We sell a lot of patch panels and wall plates, and we still buy in the jacks that fill them. I want our own: an unshielded Cat6 RJ45 keystone jack, slim enough to sit side by side in a full panel, that an installer wires with an ordinary 110 punch-down tool. Plan on 2,000,000 a year over all colours. This is a cheap product, so every piece has to earn its place. We're a connector maker with moulding, overmoulding, press and assembly shops and soldering lines, plus outside suppliers for plating, circuit boards, die casting, springs, turned parts and printing.

It goes in from behind a 14.7 x 19.3 mm opening in 1.5 to 2 mm sheet, and comes out again with a finger, no tool, under 30 N. Plugs are IEC 60603-7. The cable has a jacket up to 6.5 mm and eight solid wires, 23 to 26 AWG (0.40 to 0.57 mm copper, 0.75 to 1.1 mm over the insulation). The 110 tool needs 3.81 mm between wires. A 2.5 mm cable tie and a punch-down stand go in the bag. Stay within 18.5 mm wide, 25 mm high, 36 mm deep and 9 g.

Mated crosstalk (NEXT) has to reach 54 dB at 100 MHz and 46 dB at 250 MHz on all pairs, with any plug the standard allows, and return loss 24 and 16 dB. Each contact carries 1.5 A, and the jack withstands 1,000 V DC between lines. It should last 750 matings at -10 to 60 °C, in V-0 plastics. People will yank it: 75 N on the plug, 50 N on the tied cable, straight back or downward. The punch-down tool hits with 150 N.

---

Positions are measured back from the front face and up from the underside of the nose.

**What the jack has to survive**

- 75 N on a latched plug, forward or downward.
- 50 N on the tied cable, rearward or downward.
- 150 N from the punch-down tool, at any of eight places.
- Eight contacts pushing up together, about 8 x 1.6 = 13 N with the highest plug.
- A panel latch that stays loaded for years at up to 60 °C.

**Fitting eight wires behind a narrow port**

1. *Two rows of four wires, along the cable.* One row of eight 3.2 mm blades at 3.81 mm pitch is 7 x 3.81 + 3.2 = 29.9 mm long. Behind a nose that ends at 12.4 mm it would reach 42 mm, over the 36 mm limit. Two rows fit in a 16 mm block, with the cable between them.

2. *Wires punched in from below, latch on top.* With both on top, the block could start only behind the latch's hollow, at 21.5 mm, and would end at 37.5 mm. From below, the block lies under the latch root. The jack is wired lying on its back.

3. *A flat circuit board over port and block.* Running the contacts straight to the wires would save the board. But I estimate that cancelling the plug's crosstalk takes about 12 pF in all, and two 0.38 mm thick strips facing each other over 10 mm at a 0.57 mm gap give only 0.06 pF. On FR4 with 0.22 mm between layers, 12 pF needs about 70 mm² of plate. A two-layer board, 0.8 mm apart, would need about 250 of its 330 mm², leaving no room for tracks. So it has four layers, 0.8 mm thick in all.

**Holding the panel without a tool**

4. *A latch arm in one piece with the housing.* It is 10.8 mm wide and 1.2 mm thick, and runs 12.25 mm from its teeth to the ears that tie its root to the roof. The teeth must dip 1.15 mm to pass the opening, a strain of 1.5 x 1.2 x 1.15 / 12.25² = 1.4%. An 8 mm arm would reach 3.2%, too much for repeated use. The arm stands 0.2 mm higher than the opening, so the jack does not rattle up and down. A pad on the arm, 3 mm tall and 12 mm behind the face, takes the finger, because the bare arm would need about 35 N at 15 mm. A fingertip of 8 mm radius that touches the sheet reaches only 8 - √(8² - 5.1²) = 1.8 mm lower behind the pad. The pad stiffens 2 mm of the arm, which brings the strain on the way in to about 1.5%. On release the finger presses nearer the root: at the pad's rear edge, 7.3 mm from the ears, the same dip strains the arm by 3 x 1.2 x 1.15 / (7.3 x (3 x 12.25 - 7.3)) = 1.9%, or 2.3% if it presses on to the stop at 1.4 mm; repeated release is to be tested.

5. *A stop under the latch.* A rib halts the teeth after about 1.4 mm. The jack can then rise only 1.2 mm, and the fixed ramp below, 1.7 mm tall, stays hooked. The panel groove is 2.05 mm wide, for 2 mm sheet.

6. *Polycarbonate, V-0, for the housing.* The latch is always slightly bent, and polycarbonate creeps less than ABS at 60 °C.

**Springs that last behind any plug**

7. *Bent phosphor bronze contacts, 0.38 mm thick.* They are 0.45 mm wide, at the plug's 1.02 mm pitch. I estimate 1.3 N on a middle plug. About 6 mm from the loop that gives 1.3 x 6 / (0.65 x 0.38² / 6) = 500 MPa, because the loop is widened to 0.65 mm. The highest plug's 1.6 N gives about 610 MPa; a 0.45 mm loop would see 890 MPa and take a set. Gold over nickel is there for the 750 matings, its thickness still to be set.

8. *Staggered tails.* Contacts alternate between tails at 7.6 and 9.4 mm. In a single row, the 0.8 mm holes would have 0.22 mm between them, too little for pads.

9. *A holder with a comb.* It keeps the legs apart and gives each tip a floor to rest on. The loops are formed 4° more open than they sit, for preload.

**Taking the punch-down blow**

10. *Forked blades of 0.4 mm phosphor bronze, tinned.* The 0.32 mm slot bites 0.40 to 0.57 mm copper. Shoulders on the blade rest on the board.

11. *A load path that misses the solder.* The tool trims on a ledge of the block, solid for 2.4 mm. Block and blades push on the board, and the board on level ledges in the housing. One ledge bears on about 1.0 x 14.8 mm, so 150 N gives 10 MPa on average. From there the blow goes into two raised lands beside the latch, which rest on the stand. The latch's pad rises 5.95 mm above these lands, so the stand, which isn't in the model yet, needs a trough 7 mm deep.

12. *A block that slides in on rails and snaps.* Screws would add pieces and width. Two barbs catch in windows of the side walls, on about 1.6 mm² together, so a 50 N rearward pull gives 31 MPa. The tie grips a T-shaped anchor at the block's rear.

13. *A snap-on cap.* It keeps the wires down and goes on one way only.

**Making two million a year**

- Housing: PC V0, moulded, opening along the plug's axis, with slides for the windows, panel groove and latch pad. It needs 0.5° of draft, and the thick corners under the port are cored.
- Holder: PC V0, moulded with one slide for the comb's slots.
- Block: PC V0, moulded with two side slides and hollowed from the board's side. The blade slits are formed from both ends, so the thin steel stays short.
- Cap: ABS V0 in a two-plate mould. Holes under the hooks avoid slides.
- Contacts: progressive die, nickel and gold, bend radius twice the thickness.
- Blades: progressive die, nickel, then tin.
- Board, bought: 1 oz copper, tracks 0.55 mm wide for 1.5 A, 0.36 mm between outer lines.
- Cable tie and stand, bought and packed loose.

**Solder first, block second**

1. Slide eight contacts into the holder from the front and press them into their grooves.
2. Press the holder into the board. Its pegs stop 0.1 mm short of the solder side.
3. Press in eight blades; their tails grip the holes, so they stand unaided.
4. Wave solder all sixteen tails. An oven would soften the holder.
5. Press the block over the blades. Its rear lip stands 1.2 mm past the solder side, so it cannot go through the wave.
6. Slide this insert into the housing from behind until the barbs catch.
7. Test the wiring and insulation, then fit the cap.

**Check against the brief**

- Size: met; 16.7 of 18.5 mm wide, 24 of 25 high, 32.5 of 36 deep.
- Mass: met, 7.5 g rated against 9 g.
- Panel: met on nominal size only. The nose is 14.5 mm wide in the 14.7 mm opening. In 1.5 mm sheet the jack has 0.55 mm of play fore and aft. In 2 mm sheet it has 0.05 mm, less than the sheet's usual tolerance, so the groove must be widened.
- Release under 30 N: met by estimate on the pad, and to be tested. With the arm held at its ears, I estimate 16 N at the pad's middle, 8.3 mm from the ears. At its rear edge, 7.3 mm from them, that becomes 16 x 8.3² x (3 x 12.25 - 8.3) / (7.3² x (3 x 12.25 - 7.3)) = 20 N. A finger that misses the pad and presses the arm at 15 mm still needs about 35 N, over the limit, so the pad needs a mark that shows where to press.
- Plug fit: port 11.8 to 12.0 mm wide, contacts at 1.02 mm; to be gauged.
- Wire, jacket and tie: the slots, a 6.9 mm channel and a 2.6 mm anchor neck take them. Fork grip is to be tested.
- NEXT with any plug: **missed** by estimate. Middle plugs pass by 1 dB or more, but the worst fall up to 1.4 dB short on pairs 4-5 and 7-8, and 1.8 dB on pairs 3-6 and 4-5. The capacitor plates need trimming on first samples, and 0.1 pF moves that pair combination by 2 dB, so laminate thickness must be held. Trimming for the plugs of most crosstalk costs those of least, so the board's compensation must be reworked until both pass, which may cost return loss. The model shows the board bare, with its holes but no copper, so it doesn't have this compensation.
- Return loss: estimated at 25 and 16.5 dB, a thin margin; to be tested.
- 1.5 A: temperature rise to be tested.
- 1,000 V: to be tested. Contact loops are 0.37 mm apart, outer tracks 0.36 mm.
- 750 matings: to be tested. The lowest plug may get only 1.05 N.
- 75 N on the plug: to be tested. The two catches offer 1.7 mm² at most, so 45 MPa or more. A downward pull on the plug isn't worked out yet.
- 50 N on the cable: to be tested. Rearward, the barbs see 31 MPa, but each arm of the anchor's T sees 25 x 0.65 / (2.2 x 0.9² / 6) = 55 MPa, about what polycarbonate yields at when warm. The T's head must grow from 0.9 to 1.2 mm, for 31 MPa. Downward, the walls may spread 0.3 to 0.5 mm of the 0.7 mm that the rails engage. The pull also levers the panel latch's teeth against the sheet with about 50 x 21 / 20 = 53 N; their hold must be worked out.
- 150 N blow: to be tested. The board's ledges see 10 MPa on average, but a blow at one blade loads them unevenly, and at the cap's hook pockets the trimming ledge is only 1.1 mm thick. On a bare bench the latch takes the blow, hence the stand.
- Temperature and V-0: resins chosen for both; latch creep to be tested.
- Low cost and 2,000,000 a year: not costed, and mould cavities and line rates aren't set; both must be done before release. The four-layer board is the price of Cat6.

Still open: a six-position telephone plug overbends the two outer contacts. They must be reshaped to stand it, or the buyer asked whether a warning against such plugs will do.

design.py (build123d, millimetres) builds the pieces and their assembly, and ends with product, the parts list, where each made piece names the folder of its shop programs. Its other words: bodies: what moves as one, the first standing still; joins: how the copies of a body hold; joints: a tree, each at 0 in the pose drawn; holds_by: the pair that keeps a setting, or hand, or load; flexible: thin and springy; followers: pushed along until they touch; order: each copy with the way it comes from, and how far; show: about six seconds of the product at work; stands: false if it is held, hung or bolted down; mounted: what a wall, door or bench holds; comes_out: pulls right out; part_of: the larger machine; limbs: a latch, tab or flap that bends as part of its piece; yearly: how many are made in a year; spec: the ratings, loads, sizes and flows of such a product; tools: tool points with their payload.

FILE: design.py
"""Slim Cat6 punch-down keystone jack. x runs across, y back from the face, z up from the underside of the nose."""
from math import cos, radians, sin, tan

from build123d import *


DRAFT = 0.5
FIT, PLAY, ROOM = 0.03, 0.1, 0.2  # a side, at faces that seat, that guide and that only pass
OVERLAP, CORNER_R, ROOT_R = 0.5, 0.5, 0.35

# Nose and body: keystone standard, for an opening of 14.7 x 19.3 in sheet of 1.5 to 2
NOSE_W, NOSE_H, EDGE_R = 14.5, 16, 0.2
PANEL_Y, SHOULDER_Y, REAR_Y = 8.05, 10.1, 26.7
BODY_W, BODY_H, BODY_R = 16.7, 16.35, 0.75
END_Y, BEVEL = 27.8, 31  # the roof slopes on down over the board's end
SCALLOP_X, SCALLOP_Z, SCALLOP_H, SCALLOP_DEPTH = 7.3, 7.7, 6.5, 1.1
FIELD_W, FIELD_H, FIELD_Z, FIELD_R, RECESS = 12, 3.2, 13.1, 0.3, 0.25
MARK_D, MARK_X, MARK_Z = 2.7, 5.1, 1.8
RAMP_W, RAMP_Y, RAMP_LAND = 9, 4.4, 0.4  # fixed ramp, 0.5 taller than the latch lets the jack rise
STOP_W, STOP_H, STOP_LEAD = 13.4, 1.7, 0.4  # panel stop

# Panel latch: the opening keeps it bent by 0.2
ARM_Z, ARM_UNDER, ARM_T, ARM_W, ROOT_W = 19.5, 17.8, 1.2, 10.8, 13.9
TIP_Y, TIP_T, TIP_R = 5.4, 0.45, 1.7
TOOTH_H, TOOTH_LAND, TOOTH_GAP, GAP_FALL = 0.95, 0.2, 3.1, 0.65
FLARE_Y, FLARE_L, BOW_Y = 14.3, 2.1, 17.5
EAR_T, EAR_Y, EAR_Z = 1.35, 20.3, 18.85
POCKET_Y = 21.5  # end of the hollow under the arm
PAD_W, PAD_L, PAD_Y, PAD_Z = 8, 2, 12, 22.3  # takes the finger close behind the sheet, far from the arm's root
REST_W, REST_Y, REST_Z = 3, 8.6, 16.45  # rib that backs the pressed latch behind its teeth

# Port: RJ45 jack to IEC 60603-7, with 6.1 behind the catches for the plug's body and 8.4 for its nose
PORT_W, PORT_H, PORT_Z, PORT_DEPTH = 11.9, 6.8, 7, 10.8
KEY_W, TAB_W, CATCH_Y, CATCH_Z = 6.3, 4.06, 2.4, 1.85
PLUG_STOP_Y, PLUG_STOP_Z = 8.5, 4.8
CHANNEL_Z, CHANNEL_W, LIP_Z, LIP_Y = 1.1, 6.7, 0.45, 1.6
PITCH = 1.02
CONTACT_X = [(k - 3.5) * PITCH for k in range(8)]

# Inside of the housing
FRONT_WALL, BACK_Y = 1.5, 12.4
TONGUE_W, BLOCK_W = 11.3, 14
BOARD_Z, BOARD_T, BOARD_STEP_Y = 13.65, 0.8, 12.9
LEDGE_Y, LEDGE_LEAD, TAIL_ROOM = 5.2, 1.2, 0.45  # the roof backs the board's tongue as far as LEDGE_Y
SHELF_X, SHELF_Z = 4.1, 11.5  # ceiling of the port, under the holder
RAIL_X, RAIL_Z, RAIL_TOP = 6.3, 7.1, 8.5
CORED_X, CORED_Z, CORED_W, CORED_H, CORED_L = 5.25, 1.8, 1.7, 1.5, 8
BARB_Y, BARB_Z, BARB_L, BARB_H = 25.6, 8.65, 3.2, 1.8
BARB_OUT, BARB_FALL, BARB_LAND = 0.55, 0.2, 0.6  # the crest falls toward the roof, where the wall gives less

# Contacts: a latched plug lifts each 0.45; it then presses with 1.3 N (1.05 to 1.6 over the plugs' tolerance) and slopes at 15 degrees
STRIP_T, STRIP_W, SLOPE, PRELOAD = 0.38, 0.45, 21, 4
TAIL_L, TAIL_POINT, GROOVE_DEPTH, LEG_L = 1.1, 0.12, 0.7, 9.8
LOOP_Y, SHORT_Y, LONG_Y = 2.9, 7.6, 9.4
LOOP_W, WIDE_L, LOOP_TAPER, BRIDGE_Y = 0.65, 1, 1, 5.7  # the loop is wider, where the moment is greatest
SPUR_Y, SPUR_W, SPUR_L, SPUR_LAND = 6.2, 0.6, 0.6, 0.2  # spurs that bite into the holder's groove
TAIL_Y = [SHORT_Y, LONG_Y] * 4
BEND_R = 2 * STRIP_T
MID_R = BEND_R + STRIP_T / 2
LOOP_DROP = GROOVE_DEPTH + BEND_R
TIP_DROP = LOOP_DROP + (BEND_R + STRIP_T) * cos(radians(SLOPE)) + LEG_L * sin(radians(SLOPE))
UPPER_FLANK = [(LOOP_W / 2, LOOP_Y), (STRIP_W / 2, BRIDGE_Y), (STRIP_W / 2, SPUR_Y - SPUR_L / 2), (SPUR_W / 2, SPUR_Y - SPUR_LAND / 2),
               (SPUR_W / 2, SPUR_Y + SPUR_LAND / 2), (STRIP_W / 2, SPUR_Y + SPUR_L / 2)]

# Holder and board
HOLDER_T, TONGUE_Y, BOARD_END_Y = BOARD_Z - SHELF_Z - FIT, FRONT_WALL + ROOM, END_Y - PLAY
GROOVE_W = 0.5
COMB_W, COMB_Z, COMB_SLOT_W = 10.2, 6.4, 0.55  # each tip lies 0.8 deep in its slot
COMB_SLOT_H = [2.8, *[1.95] * 6, 2.8]  # a telephone plug lifts the outer two further
PEG_D, PEG_HOLE, PEG_X, PEG_Y, PEG_LEAD = 1.3, 1.15, 4.55, 4.5, 0.2
PEG_SPOTS = [(-PEG_X, PEG_Y), (PEG_X, PEG_Y)]
CONTACT_HOLE, BLADE_HOLE = 0.8, 0.75  # the corners of a blade's tail bite into its hole, so that it stands to be soldered

# IDC blades and block: 110 punch-down, for solid wire of 23 to 26 AWG, which a tine presses with 14 to 5 N and springs back from
IDC_PITCH, IDC_X, BLOCK_Y, BLOCK_L = 3.81, 4.9, 20.5, 16
IDC_Y = [(k - 1.5) * IDC_PITCH for k in range(4)]
IDC_SPOTS = [(side * IDC_X, y) for side in (-1, 1) for y in IDC_Y]
BLADE_T, BLADE_W, BLADE_L, FOOT_L, TINES_W, BLADE_TAIL_W = 0.4, 3.2, 12.4, 5.6, 2, 0.7
CLAW_W, CLAW_AT, CLAW_L = 3.38, 2.8, 0.8  # claws on the foot that bite into the ends of the slit
FORK_SLOT, FORK_L, FORK_MOUTH, FORK_LEAD, RELIEF_D, RELIEF_L = 0.32, 7.6, 1.4, 1.1, 0.6, 3
SLOT_T, SLOT_W, FOOT_SLOT_W, SLOT_LEAD = 0.55, 2.9, 3.25, 0.3  # a blade's slit in the block
TOWER_T, TOWER_H, TOWER_LEAD, WIRE_SLOT = 2.8, 4.5, 0.6, 1.3
PINCH_SLOT, PINCH_T, PINCH_Z = 0.7, 1.5, 1.2  # jaws on both sides of the blade grip insulation of 0.75 to 1.1
BEAD_Z, FLOOR_Z, FLOOR_T, BLOCK_WALL, DECK_Z = 5.6, 7.1, 2.2, 1.05, 8.3
ANVIL_Z = RAIL_Z - ROOM  # the ledges on which the tool trims the wires are solid as far as the rails
POST_X, POST_W, LIP_T = 3.5, 1.7, 1.1
GROOVE_X, DECK_END = RAIL_X - FIT, END_Y + PLAY + LIP_T - BLOCK_Y
ANCHOR_L, ANCHOR_W, NECK_L, NECK_W = 3.5, 8.4, 2.6, 5.8  # for a cable tie of 2.5

# Cap
CAP_L, CAP_H, LID_T, SKIRT_X, SKIRT_T = 15.8, 6.8, 1.5, 7, 1.15
HOOK_W, HOOK_IN, HOOK_LAND, HOOK_HOLE = 3, 0.4, 0.1, 1.2
RIB_X, RIB_W, RIB_T, RIB_H = 3.5, 1.1, 1.1, 3.4
INDEX_X, INDEX_L, INDEX_GAP = 6.3, 1.1, 1  # posts at the front corners, which let it on one way only
CABLE_D, SADDLE_W, SADDLE_T, SADDLE_H, SADDLE_Y = 6.5, 6.5, 1.1, 2.2, 6.7
LID_NOTCH_W, LID_NOTCH_Y = 6.7, 17.9

FROM_BELOW = (Align.CENTER, Align.MIN)
FROM_BEHIND = (Align.CENTER, Align.MAX)
STANDING = (Align.CENTER, Align.CENTER, Align.MIN)


def lean(length):
    """What the draft takes off one side over that length."""
    return length * tan(radians(DRAFT))


def across(y):
    """Sketch plane square to the plug's axis, y behind the face, looking to the front."""
    return Plane.XZ.offset(-y)


def mirrored(half):
    """A closed outline from its right half."""
    return half + [(-u, v) for u, v in reversed(half)]


def latch_plan():
    """The latch seen from above: the arm, its flares and its root."""
    root_y = FLARE_Y + FLARE_L
    return mirrored([(ARM_W / 2 - lean(FLARE_Y - TIP_Y), TIP_Y), (ARM_W / 2, FLARE_Y),
                     (ROOT_W / 2, root_y), (ROOT_W / 2 + lean(REAR_Y - root_y), REAR_Y)])


def latch():
    under = ARM_UNDER - lean(BOW_Y - TIP_Y)
    top, crest = under + ARM_T, ARM_Z + TOOTH_H
    with BuildPart() as arm:
        with BuildSketch(Plane.YZ) as side:
            with BuildLine():
                back = Polyline((BOW_Y, under), (TIP_Y, ARM_UNDER), (TIP_Y, ARM_UNDER + TIP_T), (PANEL_Y - TOOTH_LAND, crest),
                                (PANEL_Y, crest), (PANEL_Y, ARM_Z), (BOW_Y, top))
                bow = TangentArc((BOW_Y, top), (REAR_Y, BODY_H), tangent=back % 1)
                pocket_top = under - (POCKET_Y - BOW_Y) ** 2 / (2 * (bow.radius - ARM_T))
                Polyline(bow @ 1, (REAR_Y, NOSE_H), (POCKET_Y, NOSE_H), (POCKET_Y, pocket_top))
                TangentArc((BOW_Y, under), (POCKET_Y, pocket_top), tangent=(1, -lean(1)))
            make_face()
            fillet(side.vertices().sort_by_distance((POCKET_Y, pocket_top, 0))[0], CORNER_R)
        extrude(amount=ROOT_W, both=True)
        # Ears: they run out level from the arm's back and stiffen its root
        for y, foot in ((BOW_Y + OVERLAP, under + OVERLAP), (EAR_Y, NOSE_H - OVERLAP)):
            with BuildSketch(across(y)):
                with Locations((-ROOT_W / 2, EAR_Z - lean(y - BOW_Y)), (ROOT_W / 2, EAR_Z - lean(y - BOW_Y))):
                    Rectangle(2 * (EAR_T - lean(y - BOW_Y)), EAR_Z - foot, align=FROM_BEHIND)
            extrude(amount=y - REAR_Y, taper=DRAFT)
        fillet(arm.edges().group_by(Axis.Y)[-1].group_by(Axis.Z)[-1], CORNER_R)
        with BuildSketch(Plane.XY.offset(NOSE_H)) as plan:
            Polygon(*latch_plan(), align=None)
            fillet(plan.vertices().group_by(Axis.Y)[0], TIP_R)
        extrude(amount=NOSE_H, mode=Mode.INTERSECT)
        # Gap between the two teeth
        with BuildSketch(Plane.YZ):
            Polygon((TIP_Y, ARM_Z - GAP_FALL), (PANEL_Y, ARM_Z), (PANEL_Y, crest), (TIP_Y, crest), align=None)
        extrude(amount=TOOTH_GAP / 2, both=True, mode=Mode.SUBTRACT)
        # Pad for the finger
        with BuildSketch(Plane.XY.offset(ARM_Z - OVERLAP)):
            with Locations((0, PAD_Y)):
                RectangleRounded(PAD_W, PAD_L, CORNER_R)
        extrude(amount=PAD_Z - ARM_Z + OVERLAP, taper=DRAFT)
        fillet(arm.faces().sort_by(Axis.Z)[-1].edges(), EDGE_R)
    return arm.part


def port():
    """The room for the plug's body, less the two stops on its floor."""
    with BuildPart() as room:
        with BuildSketch(across(0)):
            with Locations((0, PORT_Z)):
                Rectangle(PORT_W + lean(PORT_DEPTH), PORT_H + lean(PORT_DEPTH))
        extrude(amount=-PORT_DEPTH, taper=DRAFT)
        with BuildSketch(Plane.YZ):
            with Locations((PLUG_STOP_Y, PLUG_STOP_Z)):
                RectangleRounded(PORT_DEPTH, PLUG_STOP_Z, CORNER_R, align=(Align.MIN, Align.MAX))
        extrude(amount=PORT_W, both=True, mode=Mode.SUBTRACT)
    return room.part


def channel():
    """The room for the plug's tab and nose, from the catches out through the back of the nose."""
    with BuildPart() as room:
        for y, width in ((CATCH_Y, KEY_W), (BACK_Y, CHANNEL_W)):
            grown = lean(y - CATCH_Y)
            with BuildSketch(across(y)):
                with Locations((0, CHANNEL_Z - grown)):
                    Rectangle(width, PLUG_STOP_Z + PLAY / 2 - CHANNEL_Z + 2 * grown, align=FROM_BELOW)
        loft(ruled=True)
    return room.part


def bay():
    """The room for holder, board and block, open to the rear and underneath"""
    ledge_z, tongue = BOARD_Z + BOARD_T, TONGUE_W / 2 + PLAY
    roof_z, ramp_end = ledge_z + TAIL_ROOM, LEDGE_Y + LEDGE_LEAD
    with BuildPart() as room:
        with BuildSketch(across(FRONT_WALL)):
            Polygon(*mirrored([(SHELF_X, PORT_Z + PORT_H / 2 - PLAY), (SHELF_X, SHELF_Z), (tongue, SHELF_Z), (tongue, ledge_z)]), align=None)
        extrude(amount=FRONT_WALL - BACK_Y, taper=-DRAFT)
        # Room over the contacts' tails, with a ramp that leads the board in
        with BuildSketch(Plane.YZ):
            Polygon((LEDGE_Y, ledge_z), (BACK_Y, ledge_z), (BACK_Y, roof_z), (ramp_end, roof_z - lean(BACK_Y - ramp_end)), align=None)
        extrude(amount=TONGUE_W / 2, both=True)
        # Rails carry the block, and level ledges back the board beside the blades
        for y in (BACK_Y, END_Y):
            grown = lean(y - BACK_Y)
            rail, side, ledge = RAIL_X + grown, BLOCK_W / 2 + FIT + grown, tongue + PLAY + grown
            with BuildSketch(across(y)):
                Polygon(*mirrored([(BODY_W, -BODY_H), (BODY_W, RAIL_Z + grown), (rail, RAIL_Z + grown), (rail, RAIL_TOP - grown),
                                   (side, RAIL_TOP - grown), (side, ledge_z), (ledge, ledge_z), (ledge, roof_z + grown)]), align=None)
        loft(ruled=True)
        # Seat for the holder's comb, in the port's rear wall
        with BuildSketch(across(BACK_Y)):
            with Locations((0, COMB_Z - PLAY)):
                Rectangle(COMB_W + 2 * ROOM, BOARD_Z - COMB_Z, align=FROM_BELOW)
        extrude(amount=BACK_Y - PORT_DEPTH + PLAY)
        # The thick corners under the port are cored out
        with BuildSketch(across(BACK_Y)):
            with Locations((-CORED_X, CORED_Z), (CORED_X, CORED_Z)):
                RectangleRounded(CORED_W, CORED_H, ROOT_R)
        extrude(amount=CORED_L, taper=DRAFT)
    return room.part


def over_bevel():
    """All that lies above the slope at the rear of roof and block."""
    with BuildPart() as room:
        with BuildSketch(Plane.YZ):
            with Locations((REAR_Y, BODY_H)):
                Rectangle(BODY_H, BODY_H, rotation=-BEVEL, align=(Align.MIN, Align.MIN))
        extrude(amount=BODY_W, both=True)
    return room.part


def make_housing():
    with BuildPart() as housing:
        # Nose, body and latch
        with BuildSketch(across(SHOULDER_Y)):
            RectangleRounded(NOSE_W, NOSE_H, CORNER_R, align=FROM_BELOW)
        extrude(amount=SHOULDER_Y, taper=DRAFT)
        fillet(housing.faces().sort_by(Axis.Y)[0].edges(), EDGE_R)
        with BuildSketch(across(REAR_Y)) as body:
            Rectangle(BODY_W, BODY_H, align=FROM_BELOW)
            fillet(body.vertices().group_by(Axis.Y)[0], BODY_R)
            fillet(body.vertices().group_by(Axis.Y)[-1], EDGE_R + lean(REAR_Y - SHOULDER_Y))
        extrude(amount=REAR_Y - SHOULDER_Y, taper=DRAFT)
        extrude(body.sketch, amount=REAR_Y - END_Y, taper=DRAFT)
        add(over_bevel(), mode=Mode.SUBTRACT)
        # The nose's roof runs on between two raised lands; these bear on the stand while the wires are punched down
        with BuildSketch(across(SHOULDER_Y)):
            with Locations((0, NOSE_H)):
                Rectangle(ROOT_W, ARM_T, align=FROM_BELOW)
        extrude(amount=SHOULDER_Y - POCKET_Y, taper=DRAFT, mode=Mode.SUBTRACT)
        with BuildSketch(across(REST_Y)):
            with Locations((0, REST_Z)):
                Rectangle(REST_W, ARM_T, align=FROM_BEHIND)
        extrude(amount=REST_Y - POCKET_Y, taper=-DRAFT)
        add(latch())
        # Fixed ramp, and a panel stop that leans back so that the jack can be hooked in tilted
        with BuildSketch(Plane.YZ):
            Polygon((RAMP_Y, OVERLAP), (RAMP_Y, 0), (PANEL_Y - RAMP_LAND, -STOP_H), (PANEL_Y, -STOP_H), (PANEL_Y, OVERLAP), align=None)
        extrude(amount=RAMP_W / 2, both=True)
        with BuildSketch(Plane.YZ):
            Polygon((SHOULDER_Y, OVERLAP), (SHOULDER_Y, 0), (SHOULDER_Y + STOP_LEAD, -STOP_H), (BACK_Y, -STOP_H), (BACK_Y, OVERLAP), align=None)
        extrude(amount=STOP_W / 2, both=True)
        # Stopped chamfers on the shoulders
        with BuildSketch(across(SHOULDER_Y)):
            run, top, bottom = 3 * SCALLOP_DEPTH, SCALLOP_Z + SCALLOP_H / 2, SCALLOP_Z - SCALLOP_H / 2
            Polygon((SCALLOP_X, top), (SCALLOP_X, bottom), (SCALLOP_X + run, bottom - run), (SCALLOP_X + run, top + run), align=None)
            mirror(about=Plane.YZ)
        extrude(amount=-SCALLOP_DEPTH, taper=45, mode=Mode.SUBTRACT)
        # Field and round mark
        with BuildSketch(across(0)):
            with Locations((0, FIELD_Z)):
                RectangleRounded(FIELD_W, FIELD_H, FIELD_R)
            with Locations((MARK_X, MARK_Z)):
                Circle(MARK_D / 2)
        extrude(amount=-RECESS, mode=Mode.SUBTRACT)
        add([port(), channel(), bay()], mode=Mode.SUBTRACT)
        # Windows for the block's barbs
        with BuildSketch(Plane.YZ):
            with Locations((BARB_Y + PLAY, RAIL_TOP)):
                Rectangle(BARB_L + ROOM, BARB_Z + BARB_H + ROOM - RAIL_TOP, align=(Align.MAX, Align.MIN))
        extrude(amount=BODY_W, both=True, mode=Mode.SUBTRACT)
        # Stepped notch for the plug's tab, between the two catches
        with BuildSketch(across(0)):
            with Locations((0, CATCH_Z)):
                Rectangle(KEY_W, PORT_Z - CATCH_Z, align=FROM_BELOW)
        extrude(amount=-CATCH_Y, mode=Mode.SUBTRACT)
        with BuildSketch(Plane.YZ):
            Polygon((0, LIP_Z), (LIP_Y, CHANNEL_Z), (CATCH_Y, CHANNEL_Z), (CATCH_Y, PORT_Z), (0, PORT_Z), align=None)
        extrude(amount=TAB_W / 2, both=True, mode=Mode.SUBTRACT)
    return housing.part


def contact(tail_y):
    """A leaf spring: tail, upper leg, loop and sloping leg. Its origin is where the tail enters the board."""
    with BuildPart() as spring:
        with BuildLine(Plane.YZ) as path:
            tail = Line((0, TAIL_L), (0, BEND_R + STRIP_T - GROOVE_DEPTH))
            knee = JernArc(tail @ 1, (0, -1), MID_R, -90)
            upper = PolarLine(knee @ 1, tail_y - LOOP_Y - MID_R, 180)
            loop = JernArc(upper @ 1, (-1, 0), MID_R, 180 - SLOPE)
            PolarLine(loop @ 1, LEG_L, -SLOPE)
        with BuildSketch(Plane.XY.offset(TAIL_L)):
            Rectangle(LOOP_W, STRIP_T)
        sweep(path=path.line)
        # Away from the loop and the spurs it is as narrow as the plug's slots need
        upper_flank = [(x, y - tail_y) for x, y in UPPER_FLANK]
        lower_flank = [(width / 2, (loop @ 1).Y + run * cos(radians(SLOPE))) for width, run in ((LOOP_W, WIDE_L), (STRIP_W, WIDE_L + LOOP_TAPER))]
        for flank, reach in ((upper_flank, LEG_L), (lower_flank, -LEG_L)):
            with BuildSketch(Plane.XY.offset(-LOOP_DROP)):
                Polygon(*flank, (STRIP_W / 2, LEG_L), (PITCH, LEG_L), (PITCH, flank[0][1]), align=None)
                mirror(about=Plane.YZ)
            extrude(amount=reach, dir=(0, 0, 1), mode=Mode.SUBTRACT)
        chamfer(spring.edges().group_by(Axis.Z)[-1].filter_by(Axis.Y), TAIL_POINT)
    return spring.part


def make_short_contact():
    return contact(SHORT_Y)


def make_long_contact():
    return contact(LONG_Y)

def make_holder():
    """Its top, z = 0, lies against the board; its cheeks lie on the housing's shelves."""
    half, back = TONGUE_W / 2, BACK_Y - PLAY
    with BuildPart() as holder:
        with BuildSketch() as plan:
            Polygon(*mirrored([(SHELF_X, BRIDGE_Y), (SHELF_X, TONGUE_Y), (half, TONGUE_Y), (half, back)]), align=None)
            fillet(plan.vertices().group_by(Axis.Y)[0], CORNER_R)
        extrude(amount=-HOLDER_T)
        chamfer(holder.edges().group_by(Axis.Z)[0].group_by(Axis.Y)[0], PEG_LEAD)
        # Comb: each contact's tip rests on the floor of its own slot
        with BuildSketch(Plane.XY.offset(-HOLDER_T)):
            with Locations((0, back)):
                Rectangle(COMB_W, back - PORT_DEPTH, align=FROM_BEHIND)
        extrude(amount=COMB_Z - BOARD_Z + HOLDER_T, taper=DRAFT)
        with BuildSketch(across(PORT_DEPTH)):
            for x, height in zip(CONTACT_X, COMB_SLOT_H):
                with Locations((x, -TIP_DROP)):
                    Rectangle(COMB_SLOT_W, height, align=FROM_BELOW)
        extrude(amount=PORT_DEPTH - back, mode=Mode.SUBTRACT)
        # Grooves for the upper legs
        with BuildSketch():
            for x, y in zip(CONTACT_X, TAIL_Y):
                with Locations((x, y + STRIP_T / 2 + PLAY)):
                    Rectangle(GROOVE_W, y - BRIDGE_Y + OVERLAP, align=FROM_BEHIND)
        extrude(amount=-GROOVE_DEPTH, mode=Mode.SUBTRACT)
        # Six-sided pegs, whose corners crush in the board's holes; they end short of its solder side
        with BuildSketch():
            with Locations(*PEG_SPOTS):
                RegularPolygon(PEG_D / 2, 6)
        extrude(amount=BOARD_T - PLAY)
        chamfer(holder.edges().group_by(Axis.Z)[-1], PEG_LEAD)
    return holder.part


def board_outline():
    """The tongue lies in the nose, the wide part on the block."""
    tongue, wide = TONGUE_W / 2, BLOCK_W / 2 - PLAY
    with BuildSketch() as outline:
        Polygon(*mirrored([(tongue, TONGUE_Y), (tongue, BOARD_STEP_Y), (wide, BOARD_STEP_Y), (wide, BOARD_END_Y)]), align=None)
        fillet(outline.vertices(), CORNER_R)
    return outline.sketch


def make_board():
    with BuildPart() as board:
        extrude(board_outline(), amount=BOARD_T)
        with Locations(*zip(CONTACT_X, TAIL_Y)):
            Hole(CONTACT_HOLE / 2)
        with Locations(*[(x, BLOCK_Y + y) for x, y in IDC_SPOTS]):
            Hole(BLADE_HOLE / 2)
        with Locations(*PEG_SPOTS):
            Hole(PEG_HOLE / 2)
    return board.part


def blade_outline():
    """The blank without its fork: the tail along -y from the shoulders, the foot with its claws, and tines that taper to BLADE_L."""
    tail, half, claw = BLADE_TAIL_W / 2, BLADE_W / 2, CLAW_W / 2
    return mirrored([(tail / 2, -TAIL_L), (tail, tail - TAIL_L), (tail, 0), (half, 0), (half, CLAW_AT - PLAY), (claw, CLAW_AT), (claw, CLAW_AT + ROOM),
                     (half, CLAW_AT + CLAW_L), (half, FOOT_L), (TINES_W / 2, BLADE_L)])

def fork_outline():
    """The bevelled mouth that parts the insulation, and the slot that bites the conductor and then widens to its relief."""
    slot, mouth, root = FORK_SLOT / 2, FORK_MOUTH / 2, BLADE_L - FORK_L
    return mirrored([(RELIEF_D / 2, root), (slot, root + RELIEF_L), (slot, BLADE_L - FORK_LEAD), (mouth, BLADE_L), (mouth, BLADE_L + BLADE_T)])


def make_blade():
    with BuildPart() as blade:
        with BuildSketch():
            Polygon(*blade_outline(), align=None)
            Polygon(*fork_outline(), align=None, mode=Mode.SUBTRACT)
            with Locations((0, BLADE_L - FORK_L)):
                Circle(RELIEF_D / 2, mode=Mode.SUBTRACT)
        extrude(amount=BLADE_T / 2, both=True)
    return blade.part


def blade_slit():
    """It leads the blade in, is narrowest at the wire, leaves the tines room to spread, and grips the foot by its claws."""
    foot, throat = BOARD_Z - FOOT_L, BOARD_Z - 2 * SLOT_LEAD
    with BuildPart() as room:
        for z, width, lead in ((0, SLOT_W + 2 * lean(TOWER_H), 0), (TOWER_H, SLOT_W, 0), (foot, FOOT_SLOT_W, 0),
                               (throat, FOOT_SLOT_W + 2 * lean(throat - foot), 0), (BOARD_Z, FOOT_SLOT_W + 2 * lean(FOOT_L), SLOT_LEAD)):
            with BuildSketch(Plane.XY.offset(z)):
                Rectangle(SLOT_T + 2 * (lean(abs(z - TOWER_H)) + lead), width)
        loft(ruled=True)
    return room.part


def wire_slots():
    """Four slots across both rows of towers, less the jaws that pinch the insulation at each blade."""
    def profile(width, mouth_z):
        return mirrored([(WIRE_SLOT / 2 + TOWER_LEAD, 0), (width / 2 + lean(TOWER_H), mouth_z), (width / 2, TOWER_H)])

    with BuildPart() as room:
        with BuildSketch(Plane.YZ):
            with Locations(*[(y, 0) for y in IDC_Y]):
                Polygon(*profile(WIRE_SLOT, PINCH_Z), align=None)
        extrude(amount=BLOCK_W, both=True)
        with Locations((-IDC_X, 0), (IDC_X, 0)):
            Box(PINCH_T, BLOCK_L, TOWER_H, align=STANDING, mode=Mode.SUBTRACT)
        with BuildSketch(Plane.YZ):
            with Locations(*[(y, 0) for y in IDC_Y]):
                Polygon(*profile(PINCH_SLOT, PINCH_Z + TOWER_LEAD), align=None)
        extrude(amount=BLOCK_W, both=True)
    return room.part


def hollow():
    """The room under the board, and its bays between the posts that hold the blades' edges."""
    front, inside = BLOCK_WALL + PLAY - BLOCK_L / 2, BLOCK_W / 2 - BLOCK_WALL
    with BuildPart() as room:
        with BuildSketch(Plane.XY.offset(BOARD_Z)):
            with Locations((0, front)):
                RectangleRounded(2 * POST_X, DECK_END - LIP_T - PLAY - front, ROOT_R, align=FROM_BELOW)
            with Locations(*[(0, y) for y in IDC_Y]):
                RectangleRounded(2 * inside, IDC_PITCH - POST_W, ROOT_R)
        extrude(amount=FLOOR_Z + FLOOR_T - BOARD_Z, taper=DRAFT)
    return room.part


def make_block():
    """Its origin lies amid the eight slots, level with the towers' tips."""
    slit = blade_slit()
    inner, outer, end = IDC_X - TOWER_T / 2, IDC_X + TOWER_T / 2, BLOCK_L / 2
    with BuildPart() as block:
        with BuildSketch(Plane.XY.offset(DECK_Z)):
            Rectangle(BLOCK_W, BLOCK_L)
        extrude(amount=-DECK_Z, taper=DRAFT)
        # The deck is a wedge that fills the housing's drafted bay; its lip closes the housing behind the board
        with BuildSketch(Plane.XY.offset(DECK_Z)):
            Polygon(*mirrored([(BLOCK_W / 2, -end), (BLOCK_W / 2 + lean(end + DECK_END), DECK_END)]), align=None)
        extrude(amount=BODY_H - DECK_Z, taper=DRAFT)
        with Locations((0, DECK_END - LIP_T, BOARD_Z)):
            Box(BODY_W, BODY_H + LIP_T, BODY_H, align=(Align.CENTER, Align.MAX, Align.MIN), mode=Mode.SUBTRACT)
        with Locations((0, -BLOCK_Y)):
            add(over_bevel(), mode=Mode.SUBTRACT)
        # Cable channel, and outer faces of the towers down to the cutting ledges
        with BuildSketch(Plane.XZ) as section:
            Polygon(*mirrored([(inner + TOWER_LEAD / 2, 0), (inner, TOWER_LEAD), (inner - lean(FLOOR_Z), FLOOR_Z)]), align=None)
            fillet(section.vertices().group_by(Axis.Y)[-1], CORNER_R)
            Polygon((outer - TOWER_LEAD, 0), (BLOCK_W, 0), (BLOCK_W, TOWER_H), (outer + lean(TOWER_H), TOWER_H), (outer, TOWER_LEAD), align=None)
            mirror(about=Plane.YZ)
        extrude(amount=BLOCK_L, both=True, mode=Mode.SUBTRACT)
        # Grooves for the rails, which follow their draft; at the front they take the cap's index posts
        with BuildSketch(Plane.YZ.offset(GROOVE_X)):
            seat, index = RAIL_TOP + FIT, INDEX_L + ROOM - CAP_L / 2
            Polygon((-end, TOWER_H), (index, TOWER_H), (index, ANVIL_Z), (DECK_END, ANVIL_Z), (DECK_END, seat - lean(end + DECK_END)),
                    (OVERLAP - end, seat), (-end, seat + ROOM), align=None)
        groove = extrude(amount=BLOCK_W, dir=(1, 0, 0), mode=Mode.PRIVATE)
        add([groove, groove.mirror(Plane.YZ), wire_slots(), hollow()], mode=Mode.SUBTRACT)
        with Locations(*IDC_SPOTS):
            add(slit, mode=Mode.SUBTRACT)
        # Shallow pockets for the cap's hooks
        with BuildSketch(Plane.XY.offset(BEAD_Z)):
            with Locations((SKIRT_X - HOOK_IN - PLAY, 0)):
                Rectangle(SKIRT_T, HOOK_W + 2 * ROOM, align=(Align.MIN, Align.CENTER))
            mirror(about=Plane.YZ)
        extrude(amount=RAIL_Z - BEAD_Z, mode=Mode.SUBTRACT)
        # Barbs
        catch = BARB_Y - BLOCK_Y
        wall = BLOCK_W / 2 + FIT + lean(BARB_Y - BACK_Y)
        for z, crest in ((BARB_Z, wall + BARB_OUT), (BARB_Z + BARB_H, wall + BARB_OUT - BARB_FALL)):
            with BuildSketch(Plane.XY.offset(z)):
                Polygon((wall - ROOM, catch - BARB_L), (crest, catch - BARB_LAND), (crest, catch), (wall - ROOM, catch), align=None)
        mirror(loft(ruled=True), about=Plane.YZ)
        # Anchor for the cable tie
        with BuildSketch(Plane.XY.offset(FLOOR_Z)) as anchor:
            neck, head = DECK_END + NECK_L, DECK_END + ANCHOR_L
            Polygon(*mirrored([(NECK_W / 2, end - PLAY), (NECK_W / 2, neck), (ANCHOR_W / 2, neck), (ANCHOR_W / 2, head)]), align=None)
            fillet(anchor.vertices().filter_by(lambda corner: corner.Y > end), ROOT_R)
        extrude(amount=FLOOR_T)
    return block.part


def hook_holes():
    """The holes in the lid, and the ways from there up to the hooks."""
    x = SKIRT_X + lean(LID_T + CAP_H) + FIT - HOOK_HOLE / 2
    with BuildPart() as holes:
        with BuildSketch(Plane.XY.offset(-LID_T)):
            with Locations((-x, 0), (x, 0)):
                Rectangle(HOOK_HOLE, HOOK_W + 2 * ROOM)
        extrude(amount=LID_T + BEAD_Z + HOOK_IN, taper=DRAFT)
    return holes.part


def make_cap():
    """It has the block's origin; its lid lies on the towers' tips, and stands out past the skirts as a grip."""
    with BuildPart() as cap:
        with BuildSketch():
            Rectangle(BODY_W, CAP_L)
        extrude(amount=-LID_T, taper=DRAFT)
        fillet(cap.edges().filter_by(Axis.Y).group_by(Axis.Z)[0], BODY_R)
        # Skirts and index posts
        with BuildSketch():
            outer, end = SKIRT_X + SKIRT_T - lean(CAP_H), CAP_L / 2
            with Locations((outer, end)):
                Rectangle(SKIRT_T, CAP_L - INDEX_L - INDEX_GAP, align=(Align.MAX, Align.MAX))
            with Locations((outer, -end)):
                Rectangle(outer - INDEX_X, INDEX_L, align=(Align.MAX, Align.MIN))
            mirror(about=Plane.YZ)
        extrude(amount=CAP_H, taper=DRAFT)
        add(hook_holes(), mode=Mode.SUBTRACT)
        # Hooks, sloped both ways so that the cap pushes on and pulls off
        with BuildSketch(Plane.XZ):
            root, crest, crest_z = SKIRT_X + PLAY, SKIRT_X - HOOK_IN, BEAD_Z + HOOK_IN
            Polygon((root, BEAD_Z - HOOK_LAND - PLAY / 2), (root, CAP_H), (SKIRT_X, CAP_H), (crest, crest_z), (crest, crest_z - HOOK_LAND), align=None)
            mirror(about=Plane.YZ)
        extrude(amount=HOOK_W / 2, both=True)
        # Ribs that stand in the wire slots, on the cable's side of the jaws, and keep the wires from lifting
        with BuildSketch():
            with Locations(*[(side * RIB_X, y) for side in (-1, 1) for y in IDC_Y]):
                Rectangle(RIB_W, RIB_T)
        extrude(amount=RIB_H, taper=DRAFT)
        # Saddle for the cable's jacket
        with BuildSketch(across(SADDLE_Y)):
            Rectangle(SADDLE_W, SADDLE_H, align=FROM_BELOW)
            with Locations((0, FLOOR_Z - CABLE_D / 2)):
                Circle(CABLE_D / 2, mode=Mode.SUBTRACT)
        extrude(amount=-SADDLE_T)
        with BuildSketch():
            with Locations((0, LID_NOTCH_Y - BLOCK_Y)):
                RectangleRounded(LID_NOTCH_W, CAP_L, EDGE_R, align=FROM_BEHIND)
        extrude(amount=-LID_T, mode=Mode.SUBTRACT)
    return cap.part


if __name__ == "__main__":
    short, long, blade = make_short_contact(), make_long_contact(), make_blade()
    jack = Pos(0, 0, STOP_H)
    on_board, on_block = jack * Pos(0, 0, BOARD_Z), jack * Pos(0, BLOCK_Y, 0)
    hanging = Location(Plane(origin=(0, 0, BOARD_Z), x_dir=(0, 1, 0), z_dir=(-1, 0, 0)))
    assembly = Compound(children=[
        jack * make_housing(),  # Housing-1
        on_board * make_board(),  # Board-1
        on_board * make_holder(),  # Contact holder-1
        *[on_board * Pos(x, SHORT_Y) * short for x in CONTACT_X[0::2]],  # Short contact
        *[on_board * Pos(x, LONG_Y) * long for x in CONTACT_X[1::2]],  # Long contact
        *[on_block * Pos(x, y) * hanging * blade for x, y in IDC_SPOTS],  # IDC blade
        on_block * make_block(),  # IDC block-1
        on_block * make_cap(),  # Cap-1
    ])

CONTACTS = [f"{kind} contact-{k}" for k in range(1, 5) for kind in ("Short", "Long")]
BLADES = [f"IDC blade-{k}" for k in range(1, 9)]
SPRINGS = [f"spring {k}" for k in range(1, 9)]
SKIRTS, SKIRT_MID = {"left skirt": -1, "right skirt": 1}, SKIRT_X + SKIRT_T / 2
LATCH_BEND, SPRING_BEND, SKIRT_BEND, CAP_LIFT = 6.4, 8, 5, 9
GREEN = "#22dc94 plastic"

product = {
    "name": "Slim Cat6 punch-down keystone jack",
    "yearly": 2000000,
    "part_of": "patch panel",
    "stands": False,
    "mounted": ["Housing-1"],
    "pieces": {
        "Housing": {"folder": "housing", "material": "PC V0", "finish": GREEN},
        "Board": {"folder": "board", "material": "FR4", "finish": "green"},
        "Contact holder": {"folder": "holder", "material": "PC V0", "finish": "black plastic"},
        # Contacts and blades are spring-temper C5210
        "Short contact": {"folder": "short_contact", "material": "phosphor bronze", "finish": "gold", "flexible": True},
        "Long contact": {"folder": "long_contact", "material": "phosphor bronze", "finish": "gold", "flexible": True},
        "IDC blade": {"folder": "blade", "material": "phosphor bronze", "finish": "tin"},
        "IDC block": {"folder": "block", "material": "PC V0", "finish": "white plastic"},
        "Cap": {"folder": "cap", "material": "ABS V0", "finish": GREEN},
    },
    "bodies": {"jack": ["Housing-1"], "cap": ["Cap-1"]},
    "joins": [
        # Each contact's spurs also bite into the two sides of its open groove in the holder
        *[[tail, "Board-1", "solder"] for tail in CONTACTS + BLADES],
        *[[blade, "IDC block-1", "press"] for blade in BLADES],
        ["Contact holder-1", "Board-1", "press"],
        ["IDC block-1", "Housing-1", "snap"],
    ],
    "joints": [{"name": "cap", "type": "slide", "on": "jack", "moves": "cap", "at": [0, BLOCK_Y, 0], "axis": [0, 0, -1],
                "range": [0, CAP_LIFT], "comes_out": True, "holds_by": ["Cap-1", "IDC block-1"]}],
    "limbs": [
        # The latch curves along its whole arm
        {"name": "latch", "of": "Housing-1", "box": [[-BODY_W / 2, 0, BODY_H + OVERLAP], [BODY_W / 2, EAR_Y - PLAY, PAD_Z + PLAY]],
         "at": [0, EAR_Y - PLAY, STOP_H + ARM_UNDER + ARM_T / 4], "axis": [1, 0, 0], "range": [0, LATCH_BEND]},
        # The lid bends too, so the skirts spread more easily than a hinge at their root would
        *[{"name": name, "of": "Cap-1", "box": [[side * SKIRT_MID - SKIRT_T, INDEX_L + ROOM - CAP_L / 2, PLAY], [side * SKIRT_MID + SKIRT_T, CAP_L, 2 * CAP_H]],
           "at": [side * SKIRT_MID, BLOCK_Y, STOP_H + PLAY], "axis": [0, side, 0], "range": [0, SKIRT_BEND]} for name, side in SKIRTS.items()],
        # A contact bends in both legs and in its loop, and is preloaded on the comb
        *[{"name": name, "of": copy, "box": [[-PITCH, -LONG_Y, -BOARD_Z], [PITCH, LONG_Y, -LOOP_DROP]],
           "at": [x, LOOP_Y - MID_R, STOP_H + BOARD_Z - LOOP_DROP], "axis": [1, 0, 0], "range": [0, SPRING_BEND]}
          for name, copy, x in zip(SPRINGS, CONTACTS, CONTACT_X)],
    ],
    "followers": [{"joint": name, "between": [name, "IDC block-1"], "toward": -1} for name in SKIRTS],
    "order": [
        {"put": ["Housing-1"]},
        {"group": "insert", "steps": [
            {"group": "loaded holder", "steps": [{"put": ["Contact holder-1"]}, {"put": CONTACTS, "path": [[0, 0, 0.8], [0, -14, 0]]}]},
            {"put": ["Board-1"]},
            {"put": ["@loaded holder"], "from": [0, 0, -1], "travel": 5},
            {"put": BLADES, "from": [0, 0, -1], "travel": 5},
            # The sixteen tails are wave soldered before the block goes on, since its lip stands past the board's solder side
            {"put": ["IDC block-1"], "from": [0, 0, -1], "travel": 16}]},
        {"put": ["@insert"], "from": [0, 1, 0], "travel": 28},
        {"put": ["Cap-1"], "from": [0, 0, -1], "travel": 10},
    ],
    "show": [
        {"move": {"cap": CAP_LIFT}, "seconds": 1.2}, {"move": {"cap": 0}, "seconds": 1.2},
        {"move": {"latch": LATCH_BEND}, "seconds": 1}, {"move": {"latch": 0}, "seconds": 0.6},
        {"move": dict.fromkeys(SPRINGS, SPRING_BEND), "seconds": 1}, {"move": dict.fromkeys(SPRINGS, 0), "seconds": 1},
    ],
    "spec": {
        "size": [32.3, 16.5, 24],
        "grams": 7.5,
        "mates": [["Housing-1", "keystone jack"], ["Housing-1", "RJ45 jack"]],
        # It is first tilted off its fixed ramp, by hand; wiring the new jack takes a 110 punch-down tool
        "swap": {"pull": [0, 1, 0], "grip": "Housing-1", "release": "latch", "tools": False},
        "amps": dict.fromkeys(["Short contact-1", "Long contact-1", "IDC blade-1"], 1.5),
        "loads": [
            # A pull on the latched plug, which both catches share
            {"on": "Housing-1", "newtons": 75, "way": [0, -1, 0], "at": [KEY_W / 2, CATCH_Y, STOP_H + CATCH_Z]},
            # A pull on the tied cable
            {"on": "IDC block-1", "newtons": 50, "way": [0, 1, 0], "at": [0, BLOCK_Y + DECK_END + NECK_L, STOP_H + FLOOR_Z]},
            # A punch-down tool; part of its force goes through the blade into the board
            {"on": "IDC block-1", "newtons": 150, "way": [0, 0, 1], "at": [IDC_X, BLOCK_Y + IDC_Y[1], STOP_H + TOWER_H]},
        ],
    },
}
